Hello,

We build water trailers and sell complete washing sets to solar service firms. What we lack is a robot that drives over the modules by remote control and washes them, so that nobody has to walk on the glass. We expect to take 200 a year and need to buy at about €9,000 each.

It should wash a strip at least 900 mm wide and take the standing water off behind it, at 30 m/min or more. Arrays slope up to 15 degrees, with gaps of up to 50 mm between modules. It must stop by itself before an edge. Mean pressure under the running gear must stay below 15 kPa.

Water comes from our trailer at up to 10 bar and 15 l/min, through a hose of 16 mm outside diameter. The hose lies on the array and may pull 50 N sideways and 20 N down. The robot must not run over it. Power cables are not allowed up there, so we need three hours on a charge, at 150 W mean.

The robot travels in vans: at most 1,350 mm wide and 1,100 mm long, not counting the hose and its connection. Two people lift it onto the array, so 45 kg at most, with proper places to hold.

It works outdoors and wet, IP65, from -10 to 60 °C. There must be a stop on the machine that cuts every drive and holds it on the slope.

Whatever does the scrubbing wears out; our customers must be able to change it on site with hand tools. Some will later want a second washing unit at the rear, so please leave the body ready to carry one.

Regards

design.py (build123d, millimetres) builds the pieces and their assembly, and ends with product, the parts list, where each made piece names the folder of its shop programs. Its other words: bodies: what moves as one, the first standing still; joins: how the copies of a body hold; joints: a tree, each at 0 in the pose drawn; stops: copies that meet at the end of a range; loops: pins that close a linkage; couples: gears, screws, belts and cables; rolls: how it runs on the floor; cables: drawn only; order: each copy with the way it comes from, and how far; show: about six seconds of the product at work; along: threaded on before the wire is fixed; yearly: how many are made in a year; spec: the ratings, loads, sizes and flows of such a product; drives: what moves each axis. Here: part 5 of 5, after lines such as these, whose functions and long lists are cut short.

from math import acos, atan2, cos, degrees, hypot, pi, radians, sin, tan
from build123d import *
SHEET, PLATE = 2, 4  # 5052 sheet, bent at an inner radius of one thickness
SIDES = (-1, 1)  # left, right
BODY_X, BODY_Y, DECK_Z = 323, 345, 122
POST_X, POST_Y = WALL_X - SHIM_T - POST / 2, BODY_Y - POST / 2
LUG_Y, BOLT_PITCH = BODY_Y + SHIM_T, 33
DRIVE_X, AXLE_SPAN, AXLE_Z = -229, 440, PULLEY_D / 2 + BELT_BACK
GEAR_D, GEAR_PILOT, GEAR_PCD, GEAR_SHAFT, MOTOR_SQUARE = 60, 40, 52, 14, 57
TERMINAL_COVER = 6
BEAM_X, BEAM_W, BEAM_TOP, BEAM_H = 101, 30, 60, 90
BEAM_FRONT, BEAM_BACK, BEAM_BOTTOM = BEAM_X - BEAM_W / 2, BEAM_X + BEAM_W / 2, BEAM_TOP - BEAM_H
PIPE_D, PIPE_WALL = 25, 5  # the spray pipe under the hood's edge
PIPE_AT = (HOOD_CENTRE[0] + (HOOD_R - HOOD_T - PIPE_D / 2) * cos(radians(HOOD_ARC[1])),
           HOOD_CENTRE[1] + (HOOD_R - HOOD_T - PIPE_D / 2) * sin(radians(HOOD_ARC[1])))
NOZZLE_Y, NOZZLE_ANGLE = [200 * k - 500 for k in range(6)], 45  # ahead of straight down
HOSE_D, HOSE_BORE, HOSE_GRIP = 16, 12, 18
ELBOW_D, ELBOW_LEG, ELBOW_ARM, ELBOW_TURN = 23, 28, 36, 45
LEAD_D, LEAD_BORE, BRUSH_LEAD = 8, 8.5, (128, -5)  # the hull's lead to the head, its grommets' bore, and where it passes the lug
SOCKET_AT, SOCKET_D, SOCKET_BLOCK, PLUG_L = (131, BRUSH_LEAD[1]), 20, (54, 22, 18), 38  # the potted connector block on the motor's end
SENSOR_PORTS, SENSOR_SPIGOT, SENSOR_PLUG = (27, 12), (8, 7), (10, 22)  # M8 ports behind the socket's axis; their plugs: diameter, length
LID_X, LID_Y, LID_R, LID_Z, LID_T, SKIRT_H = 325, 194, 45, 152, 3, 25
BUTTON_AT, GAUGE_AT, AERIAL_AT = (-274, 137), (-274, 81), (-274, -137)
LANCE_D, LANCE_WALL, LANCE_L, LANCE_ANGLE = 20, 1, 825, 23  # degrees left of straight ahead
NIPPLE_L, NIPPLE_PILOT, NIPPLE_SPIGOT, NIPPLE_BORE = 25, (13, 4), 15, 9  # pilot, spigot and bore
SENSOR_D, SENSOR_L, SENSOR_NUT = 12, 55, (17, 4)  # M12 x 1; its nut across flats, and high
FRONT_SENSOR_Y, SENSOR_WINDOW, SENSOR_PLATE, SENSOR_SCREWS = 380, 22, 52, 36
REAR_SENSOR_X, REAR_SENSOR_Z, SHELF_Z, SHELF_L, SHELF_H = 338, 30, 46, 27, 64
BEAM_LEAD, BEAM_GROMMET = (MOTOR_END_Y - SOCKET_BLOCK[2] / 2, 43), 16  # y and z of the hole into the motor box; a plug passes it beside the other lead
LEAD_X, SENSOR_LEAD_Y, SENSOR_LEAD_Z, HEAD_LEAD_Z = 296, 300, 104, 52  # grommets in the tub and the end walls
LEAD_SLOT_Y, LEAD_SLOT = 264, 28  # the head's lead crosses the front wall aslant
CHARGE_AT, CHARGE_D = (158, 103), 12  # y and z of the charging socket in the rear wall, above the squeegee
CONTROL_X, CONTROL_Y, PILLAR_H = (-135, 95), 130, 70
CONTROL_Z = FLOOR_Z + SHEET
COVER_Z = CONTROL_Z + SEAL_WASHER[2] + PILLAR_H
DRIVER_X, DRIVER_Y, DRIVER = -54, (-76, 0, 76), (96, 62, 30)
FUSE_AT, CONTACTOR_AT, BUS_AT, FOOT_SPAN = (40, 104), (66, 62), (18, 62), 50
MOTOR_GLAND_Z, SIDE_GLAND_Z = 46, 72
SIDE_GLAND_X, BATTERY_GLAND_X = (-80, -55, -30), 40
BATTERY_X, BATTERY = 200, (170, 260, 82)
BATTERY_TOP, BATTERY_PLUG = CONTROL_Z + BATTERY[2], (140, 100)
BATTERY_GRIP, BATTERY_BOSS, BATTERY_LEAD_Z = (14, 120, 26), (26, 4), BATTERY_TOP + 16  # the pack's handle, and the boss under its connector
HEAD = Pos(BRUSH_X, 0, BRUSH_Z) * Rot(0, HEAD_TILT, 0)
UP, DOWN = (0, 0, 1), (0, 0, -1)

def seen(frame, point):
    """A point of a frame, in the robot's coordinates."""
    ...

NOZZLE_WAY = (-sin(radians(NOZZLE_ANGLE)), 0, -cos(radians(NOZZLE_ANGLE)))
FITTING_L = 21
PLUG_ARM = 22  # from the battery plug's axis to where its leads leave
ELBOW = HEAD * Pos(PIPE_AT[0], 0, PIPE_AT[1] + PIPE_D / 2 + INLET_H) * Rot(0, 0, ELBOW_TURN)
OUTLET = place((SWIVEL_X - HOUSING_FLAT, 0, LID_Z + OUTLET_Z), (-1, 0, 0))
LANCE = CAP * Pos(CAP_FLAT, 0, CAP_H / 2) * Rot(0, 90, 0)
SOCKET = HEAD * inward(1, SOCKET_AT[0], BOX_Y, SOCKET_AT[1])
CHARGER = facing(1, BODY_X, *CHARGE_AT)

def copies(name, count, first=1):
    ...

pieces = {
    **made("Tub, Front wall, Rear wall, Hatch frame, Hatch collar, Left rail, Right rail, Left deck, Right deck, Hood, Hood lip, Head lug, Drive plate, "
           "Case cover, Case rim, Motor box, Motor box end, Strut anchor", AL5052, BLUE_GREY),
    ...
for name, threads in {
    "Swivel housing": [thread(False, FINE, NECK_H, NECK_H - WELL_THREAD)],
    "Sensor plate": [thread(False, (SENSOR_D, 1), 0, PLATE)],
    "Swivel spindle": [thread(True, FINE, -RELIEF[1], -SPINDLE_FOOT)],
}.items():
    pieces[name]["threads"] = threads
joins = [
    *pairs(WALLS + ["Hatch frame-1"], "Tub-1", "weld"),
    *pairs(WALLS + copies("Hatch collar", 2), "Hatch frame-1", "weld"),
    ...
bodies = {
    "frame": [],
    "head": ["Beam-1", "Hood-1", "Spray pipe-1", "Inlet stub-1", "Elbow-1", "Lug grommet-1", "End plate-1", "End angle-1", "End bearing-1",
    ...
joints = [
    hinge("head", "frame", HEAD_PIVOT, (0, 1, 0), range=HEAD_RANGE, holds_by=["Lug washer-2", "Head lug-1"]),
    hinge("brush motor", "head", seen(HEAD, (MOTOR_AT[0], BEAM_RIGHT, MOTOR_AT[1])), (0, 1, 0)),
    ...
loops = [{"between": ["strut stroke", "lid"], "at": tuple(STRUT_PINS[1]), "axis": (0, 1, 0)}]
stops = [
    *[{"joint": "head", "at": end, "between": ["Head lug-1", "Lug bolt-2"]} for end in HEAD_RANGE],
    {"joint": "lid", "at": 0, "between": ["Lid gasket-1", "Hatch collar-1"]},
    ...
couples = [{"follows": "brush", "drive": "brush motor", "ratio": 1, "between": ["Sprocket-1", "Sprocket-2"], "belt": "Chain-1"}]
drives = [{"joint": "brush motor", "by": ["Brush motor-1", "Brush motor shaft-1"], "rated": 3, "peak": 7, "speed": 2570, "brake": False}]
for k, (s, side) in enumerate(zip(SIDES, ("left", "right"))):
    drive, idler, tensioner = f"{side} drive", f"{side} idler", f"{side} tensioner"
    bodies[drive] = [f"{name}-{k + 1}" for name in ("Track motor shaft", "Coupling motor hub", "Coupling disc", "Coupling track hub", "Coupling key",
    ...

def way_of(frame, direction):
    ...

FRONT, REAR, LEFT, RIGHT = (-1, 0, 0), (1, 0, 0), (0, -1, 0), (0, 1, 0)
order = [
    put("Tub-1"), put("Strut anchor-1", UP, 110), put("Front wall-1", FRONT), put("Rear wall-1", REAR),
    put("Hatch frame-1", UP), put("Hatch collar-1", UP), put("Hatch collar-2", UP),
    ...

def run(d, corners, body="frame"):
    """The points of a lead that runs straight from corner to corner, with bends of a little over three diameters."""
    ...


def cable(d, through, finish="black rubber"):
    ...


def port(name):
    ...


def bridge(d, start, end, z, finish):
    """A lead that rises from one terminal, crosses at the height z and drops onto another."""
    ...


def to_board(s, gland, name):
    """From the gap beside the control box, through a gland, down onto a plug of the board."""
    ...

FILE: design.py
def rear_sensor_lead(s):
    x, y, z = LEAD_X, s * SENSOR_LEAD_Y, SENSOR_LEAD_Z
    corners = [(REAR_SENSOR_X, s * POST_Y, REAR_SENSOR_Z + SENSOR_L), (REAR_SENSOR_X, s * POST_Y, z), (REAR_SENSOR_X, y, z), (x, y, z),
               (x, s * GAP_Y, z), (x, s * GAP_Y, LOW_Z), (SIDE_GLAND_X[0], s * GAP_Y, LOW_Z)]
    return cable(4, run(4, corners + to_board(s, 0, f"rear {SIDE_NAMES[s]} sensor")))


def front_sensor_lead(s):
    """Inside the beam to its plug on the brush motor's connector block; the two lie one above the other in the grommet."""
    y, z, x = BEAM_LEAD[0], BEAM_LEAD[1] - 2.1 * s, SOCKET_AT[0] + SENSOR_PORTS[s > 0]
    corners = [(BEAM_X, s * FRONT_SENSOR_Y, BEAM_BOTTOM - PLATE + SENSOR_L), (BEAM_X, s * FRONT_SENSOR_Y, z), (BEAM_X, y, z), (x, y, z),
               (x, y, SOCKET_AT[1] + SOCKET_BLOCK[1] / 2 + SENSOR_PLUG[1])]
    return cable(4, run(4, [seen(HEAD, corner) for corner in corners], "head"))


def front_sensor_cores(s):
    """They leave the head's lead inside the control box."""
    x, y, z = port(f"front {SIDE_NAMES[s]} sensor")
    rise = SPLIT[0] + 11
    return cable(3, run(3, [SPLIT, (rise, 0, SPLIT[2]), (rise, y / 4, COVER_Z - 7), (x, y, COVER_Z - 7), (x, y, z)]), GREY)


def head_lead():
    """From its plug through the lug, along the gap behind the beam, aslant through the front wall, and between the track motors."""
    x, z, slant = seen(HEAD, (BRUSH_LEAD[0], 0, BRUSH_LEAD[1]))[0], HEAD_LEAD_Z, 1.25  # along the wall for each mm across it
    wall = -BODY_X + SHEET / 2
    corners = [(x, LUG_Y - 45, z), (x, LEAD_SLOT_Y + slant * (wall - x), z), (-LEAD_X, LEAD_SLOT_Y + slant * (wall + LEAD_X), z), (-LEAD_X, 20, z),
               (-225, 20, MOTOR_GLAND_Z), (-185, 0, MOTOR_GLAND_Z), SPLIT]
    return cable(LEAD_D, [["head", seen(SOCKET, (0, 0, PLUG_L)), LEFT],
                          *[["head", seen(HEAD, (BRUSH_LEAD[0], y, BRUSH_LEAD[1])), LEFT] for y in (LUG_Y + PLATE + 2, LUG_Y - 2)]] + run(LEAD_D, corners))


def lid_lead(d, at, depth, gland, name, lane):
    """Hangs in a loop ahead of the track motors, which pays out as the lid opens."""
    s, x = (1 if at[1] > 0 else -1), SIDE_GLAND_X[gland]
    y, z = s * lane[0], lane[1]
    corners = [(*at, LOOP_Z + 20), (*at, LOOP_Z), (at[0], y, LOOP_Z), (at[0], y, z), (x - 40, y, z), (x, s * GAP_Y, z)]
    return cable(d, [["lid", (*at, LID_Z - depth), DOWN]] + run(d, corners + to_board(s, gland, name)))


GAP_Y, LOW_Z, LOOP_Z = 174, 46, 55  # lanes between control box and tub wall, and the foot of the lid's loops
DRIVER_FRONT, DRIVER_REAR, DRIVER_TOP = DRIVER_X - DRIVER[0] / 2 + 2, DRIVER_X + DRIVER[0] / 2 - 6, CONTROL_Z + DRIVER[2] - 4
FUSE = [(FUSE_AT[0] + k * 13, FUSE_AT[1], CONTROL_Z + 18) for k in SIDES]
CONTACT = [(CONTACTOR_AT[0], CONTACTOR_AT[1] + k * 10, CONTROL_Z + 34) for k in SIDES]
BUS = [(BUS_AT[0], BUS_AT[1] + k * 11, CONTROL_Z + 18) for k in SIDES]
SPLIT, SIDE_NAMES = (CONTROL_X[0] + 14, 0, MOTOR_GLAND_Z), {-1: "left", 1: "right"}  # where the sheath of the head's lead ends
RED, GREY = "#c81e1e rubber", "grey rubber"

# Supply rails:
#   battery 25.9 V (29.4 V full), 6 A mean, 20 A rated, 47 A for a second: the pack's 50 A fuse, sealed plug, 8 mm lead of 2 x 4 mm2, 30 A fuse
#   charging 29.4 V, 5 A: capped socket in the rear wall, 5 mm lead of 2 x 1 mm2, the pack's charging pair, which is dead without a charger
#   drive bus 25.9 V, 30 A: fuse, contactor, terminal block, one lead of 2 x 2.5 mm2 to each driver
#   control 25.9 V, 1.2 A: fuse, board J1 and its 3 A fuse, stop button and its lamp on J2; it feeds brakes, contactor coil, sensors and gauge (J3)
#   logic 5 V and 3.3 V, 0.2 A: converter and regulator on the board
# Track motors with Hall encoders and brakes: left and right driver, one 7 mm lead each; their signals and brake outputs on J4 and J6,
#   from which the brakes' cores run on in the motors' leads
# Brush motor with Hall encoder: middle driver, the 8 mm head lead (3 x 1.5 mm2 and 9 signals), plug and socket on the motor's own potted block; its signals on J5
# Edge sensors: the rear pair on J7 and J10 by 4 mm leads; the front pair by moulded M8 plugs on that block, and through the head lead
#   on J8 and J9. Contactor coil: J11.
# Aerial: J12, RG178 in a 3 mm sleeve
# Tilt sensor: a chip on the board, by which the controller caps the speed downhill
# The leads are tied to stick-on bases along tub and walls, and the front sensors' have a spare loop in the beam; neither is drawn
# With the button out the contactor drops, all three drivers lose their supply and the brakes close.
cables = [
    cable(HOSE_D, [["lid", seen(OUTLET, (0, 0, FITTING_L - 4)), FRONT],  # feed tube, 16 x 12, 15 bar at 60 C: 313 long, it still bows with the head fully down
                   ["lid", (-345, 29, 169), (-1, 1, 0)], ["head", (-448, 63, 200), (-1, -0.25, 0.25)],
                   ["head", seen(ELBOW, (ELBOW_ARM - 4, 0, ELBOW_LEG)), way_of(ELBOW, FRONT)]], "#e8121c plastic"),
    *[cable(7, run(7, [(DRIVE_X + MOTOR_SQUARE / 2 + TERMINAL_COVER, y, MOTOR_GLAND_Z), (DRIVER_FRONT, y, MOTOR_GLAND_Z)])) for y in DRIVER_Y[::2]],
    head_lead(), cable(7, run(7, [SPLIT, (DRIVER_FRONT, 0, MOTOR_GLAND_Z)])),
    cable(8, run(8, [(BATTERY_PLUG[0] - PLUG_ARM, BATTERY_PLUG[1], BATTERY_LEAD_Z), (92, BATTERY_PLUG[1], BATTERY_LEAD_Z), (92, 181, 100),
                     (BATTERY_GLAND_X, 181, SIDE_GLAND_Z), (BATTERY_GLAND_X, CONTROL_Y - 10, SIDE_GLAND_Z)])),
    cable(5, run(5, [seen(CHARGER, (0, 0, -14)), (BATTERY_X, *CHARGE_AT), (BATTERY_X - 15, BATTERY_PLUG[1], BATTERY_LEAD_Z),
                     (BATTERY_PLUG[0] + PLUG_ARM, BATTERY_PLUG[1], BATTERY_LEAD_Z)])),
    cable(4, run(4, [(BATTERY_GLAND_X, CONTROL_Y - 10, SIDE_GLAND_Z), (*FUSE[1][:2], SIDE_GLAND_Z), FUSE[1]]), RED),
    cable(4, run(4, [(BATTERY_GLAND_X, CONTROL_Y - 10, SIDE_GLAND_Z), (*BUS[1][:2], SIDE_GLAND_Z), BUS[1]])),
    bridge(4, FUSE[0], CONTACT[1], 80, RED), bridge(4, CONTACT[0], BUS[0], 74, RED),
    bridge(3, FUSE[0], port("supply"), 86, RED), bridge(3, BUS[1], port("supply"), 66, "black rubber"),
    cable(3, run(3, [(CONTACTOR_AT[0] - 17, CONTACTOR_AT[1], 50), (port("contactor")[0], CONTACTOR_AT[1], 50), (*port("contactor")[:2], 50), port("contactor")]), GREY),
    *[bridge(5, (DRIVER_REAR, y - 4 if y < 0 else y + 14, DRIVER_TOP), (*BUS_AT, CONTROL_Z + 14), 82, RED) for y in DRIVER_Y],
    *[bridge(4, (DRIVER_REAR, y + 10 if y < 0 else y - 10, DRIVER_TOP), port(f"{name} driver"), 64, GREY) for y, name in zip(DRIVER_Y, ("left", "brush", "right"))],
    *[lead(s) for lead in (rear_sensor_lead, front_sensor_lead, front_sensor_cores) for s in SIDES],
    lid_lead(3, AERIAL_AT, 8, 1, "aerial", (110, 114)), lid_lead(4, GAUGE_AT, 16, 1, "gauge", (110, 114)), lid_lead(4, BUTTON_AT, 34, 2, "button", (164, 122)),
]

product = {
    "name": "Tracked solar panel cleaning robot",
    "yearly": 200,
    "pieces": pieces, "bodies": bodies, "joins": joins, "joints": joints, "loops": loops, "stops": stops, "couples": couples, "drives": drives,
    "cables": cables, "order": order,
    "rolls": {"along": FRONT, "wheels": [["left drive", "Drive pulley-1"], ["right drive", "Drive pulley-2"]], "driven_by": "left drive"},
    "show": [{"move": {"head": -2.7, "lance": 70}, "seconds": 1},
             {"move": {"brush motor": 3600, "left drive": 720, "right drive": 720, "lance": 157}, "seconds": 3, "steady": True},
             {"move": {"brush motor": 6000, "left drive": 240, "right drive": 240, "lance": 40}, "seconds": 2, "steady": True}],
    "spec": {
        "grams": 38500,
        "volts": 25.9, "watts": 150, "run_hours": 3, "ip": 65, "use": "outdoor, wet", "celsius": (-10, 60),
        "flows": [{"of": "water", "bar": 10, "bore": 4, "in": seen(LANCE, (0, 0, NIPPLE_L + LANCE_L + 20)), "out": seen(OUTLET, (0, 0, 0))},
                  {"of": "water", "bar": 10, "bore": 1, "in": seen(ELBOW, (ELBOW_ARM - HOSE_GRIP - 2, 0, ELBOW_LEG)),
                   "out": seen(HEAD * Pos(PIPE_AT[0], NOZZLE_Y[0], PIPE_AT[1]), Vector(NOZZLE_WAY) * (PIPE_D / 2 + 9))}],
        "loads": [{"on": "Hose union-1", "newtons": 20, "way": DOWN}, {"in": "Spray pipe-1", "bar": 10}, {"in": "Lance tube-1", "bar": 10},
                  *[{"on": handle, "newtons": 200, "way": UP} for handle in copies("Handle", 2)]],
    },
}
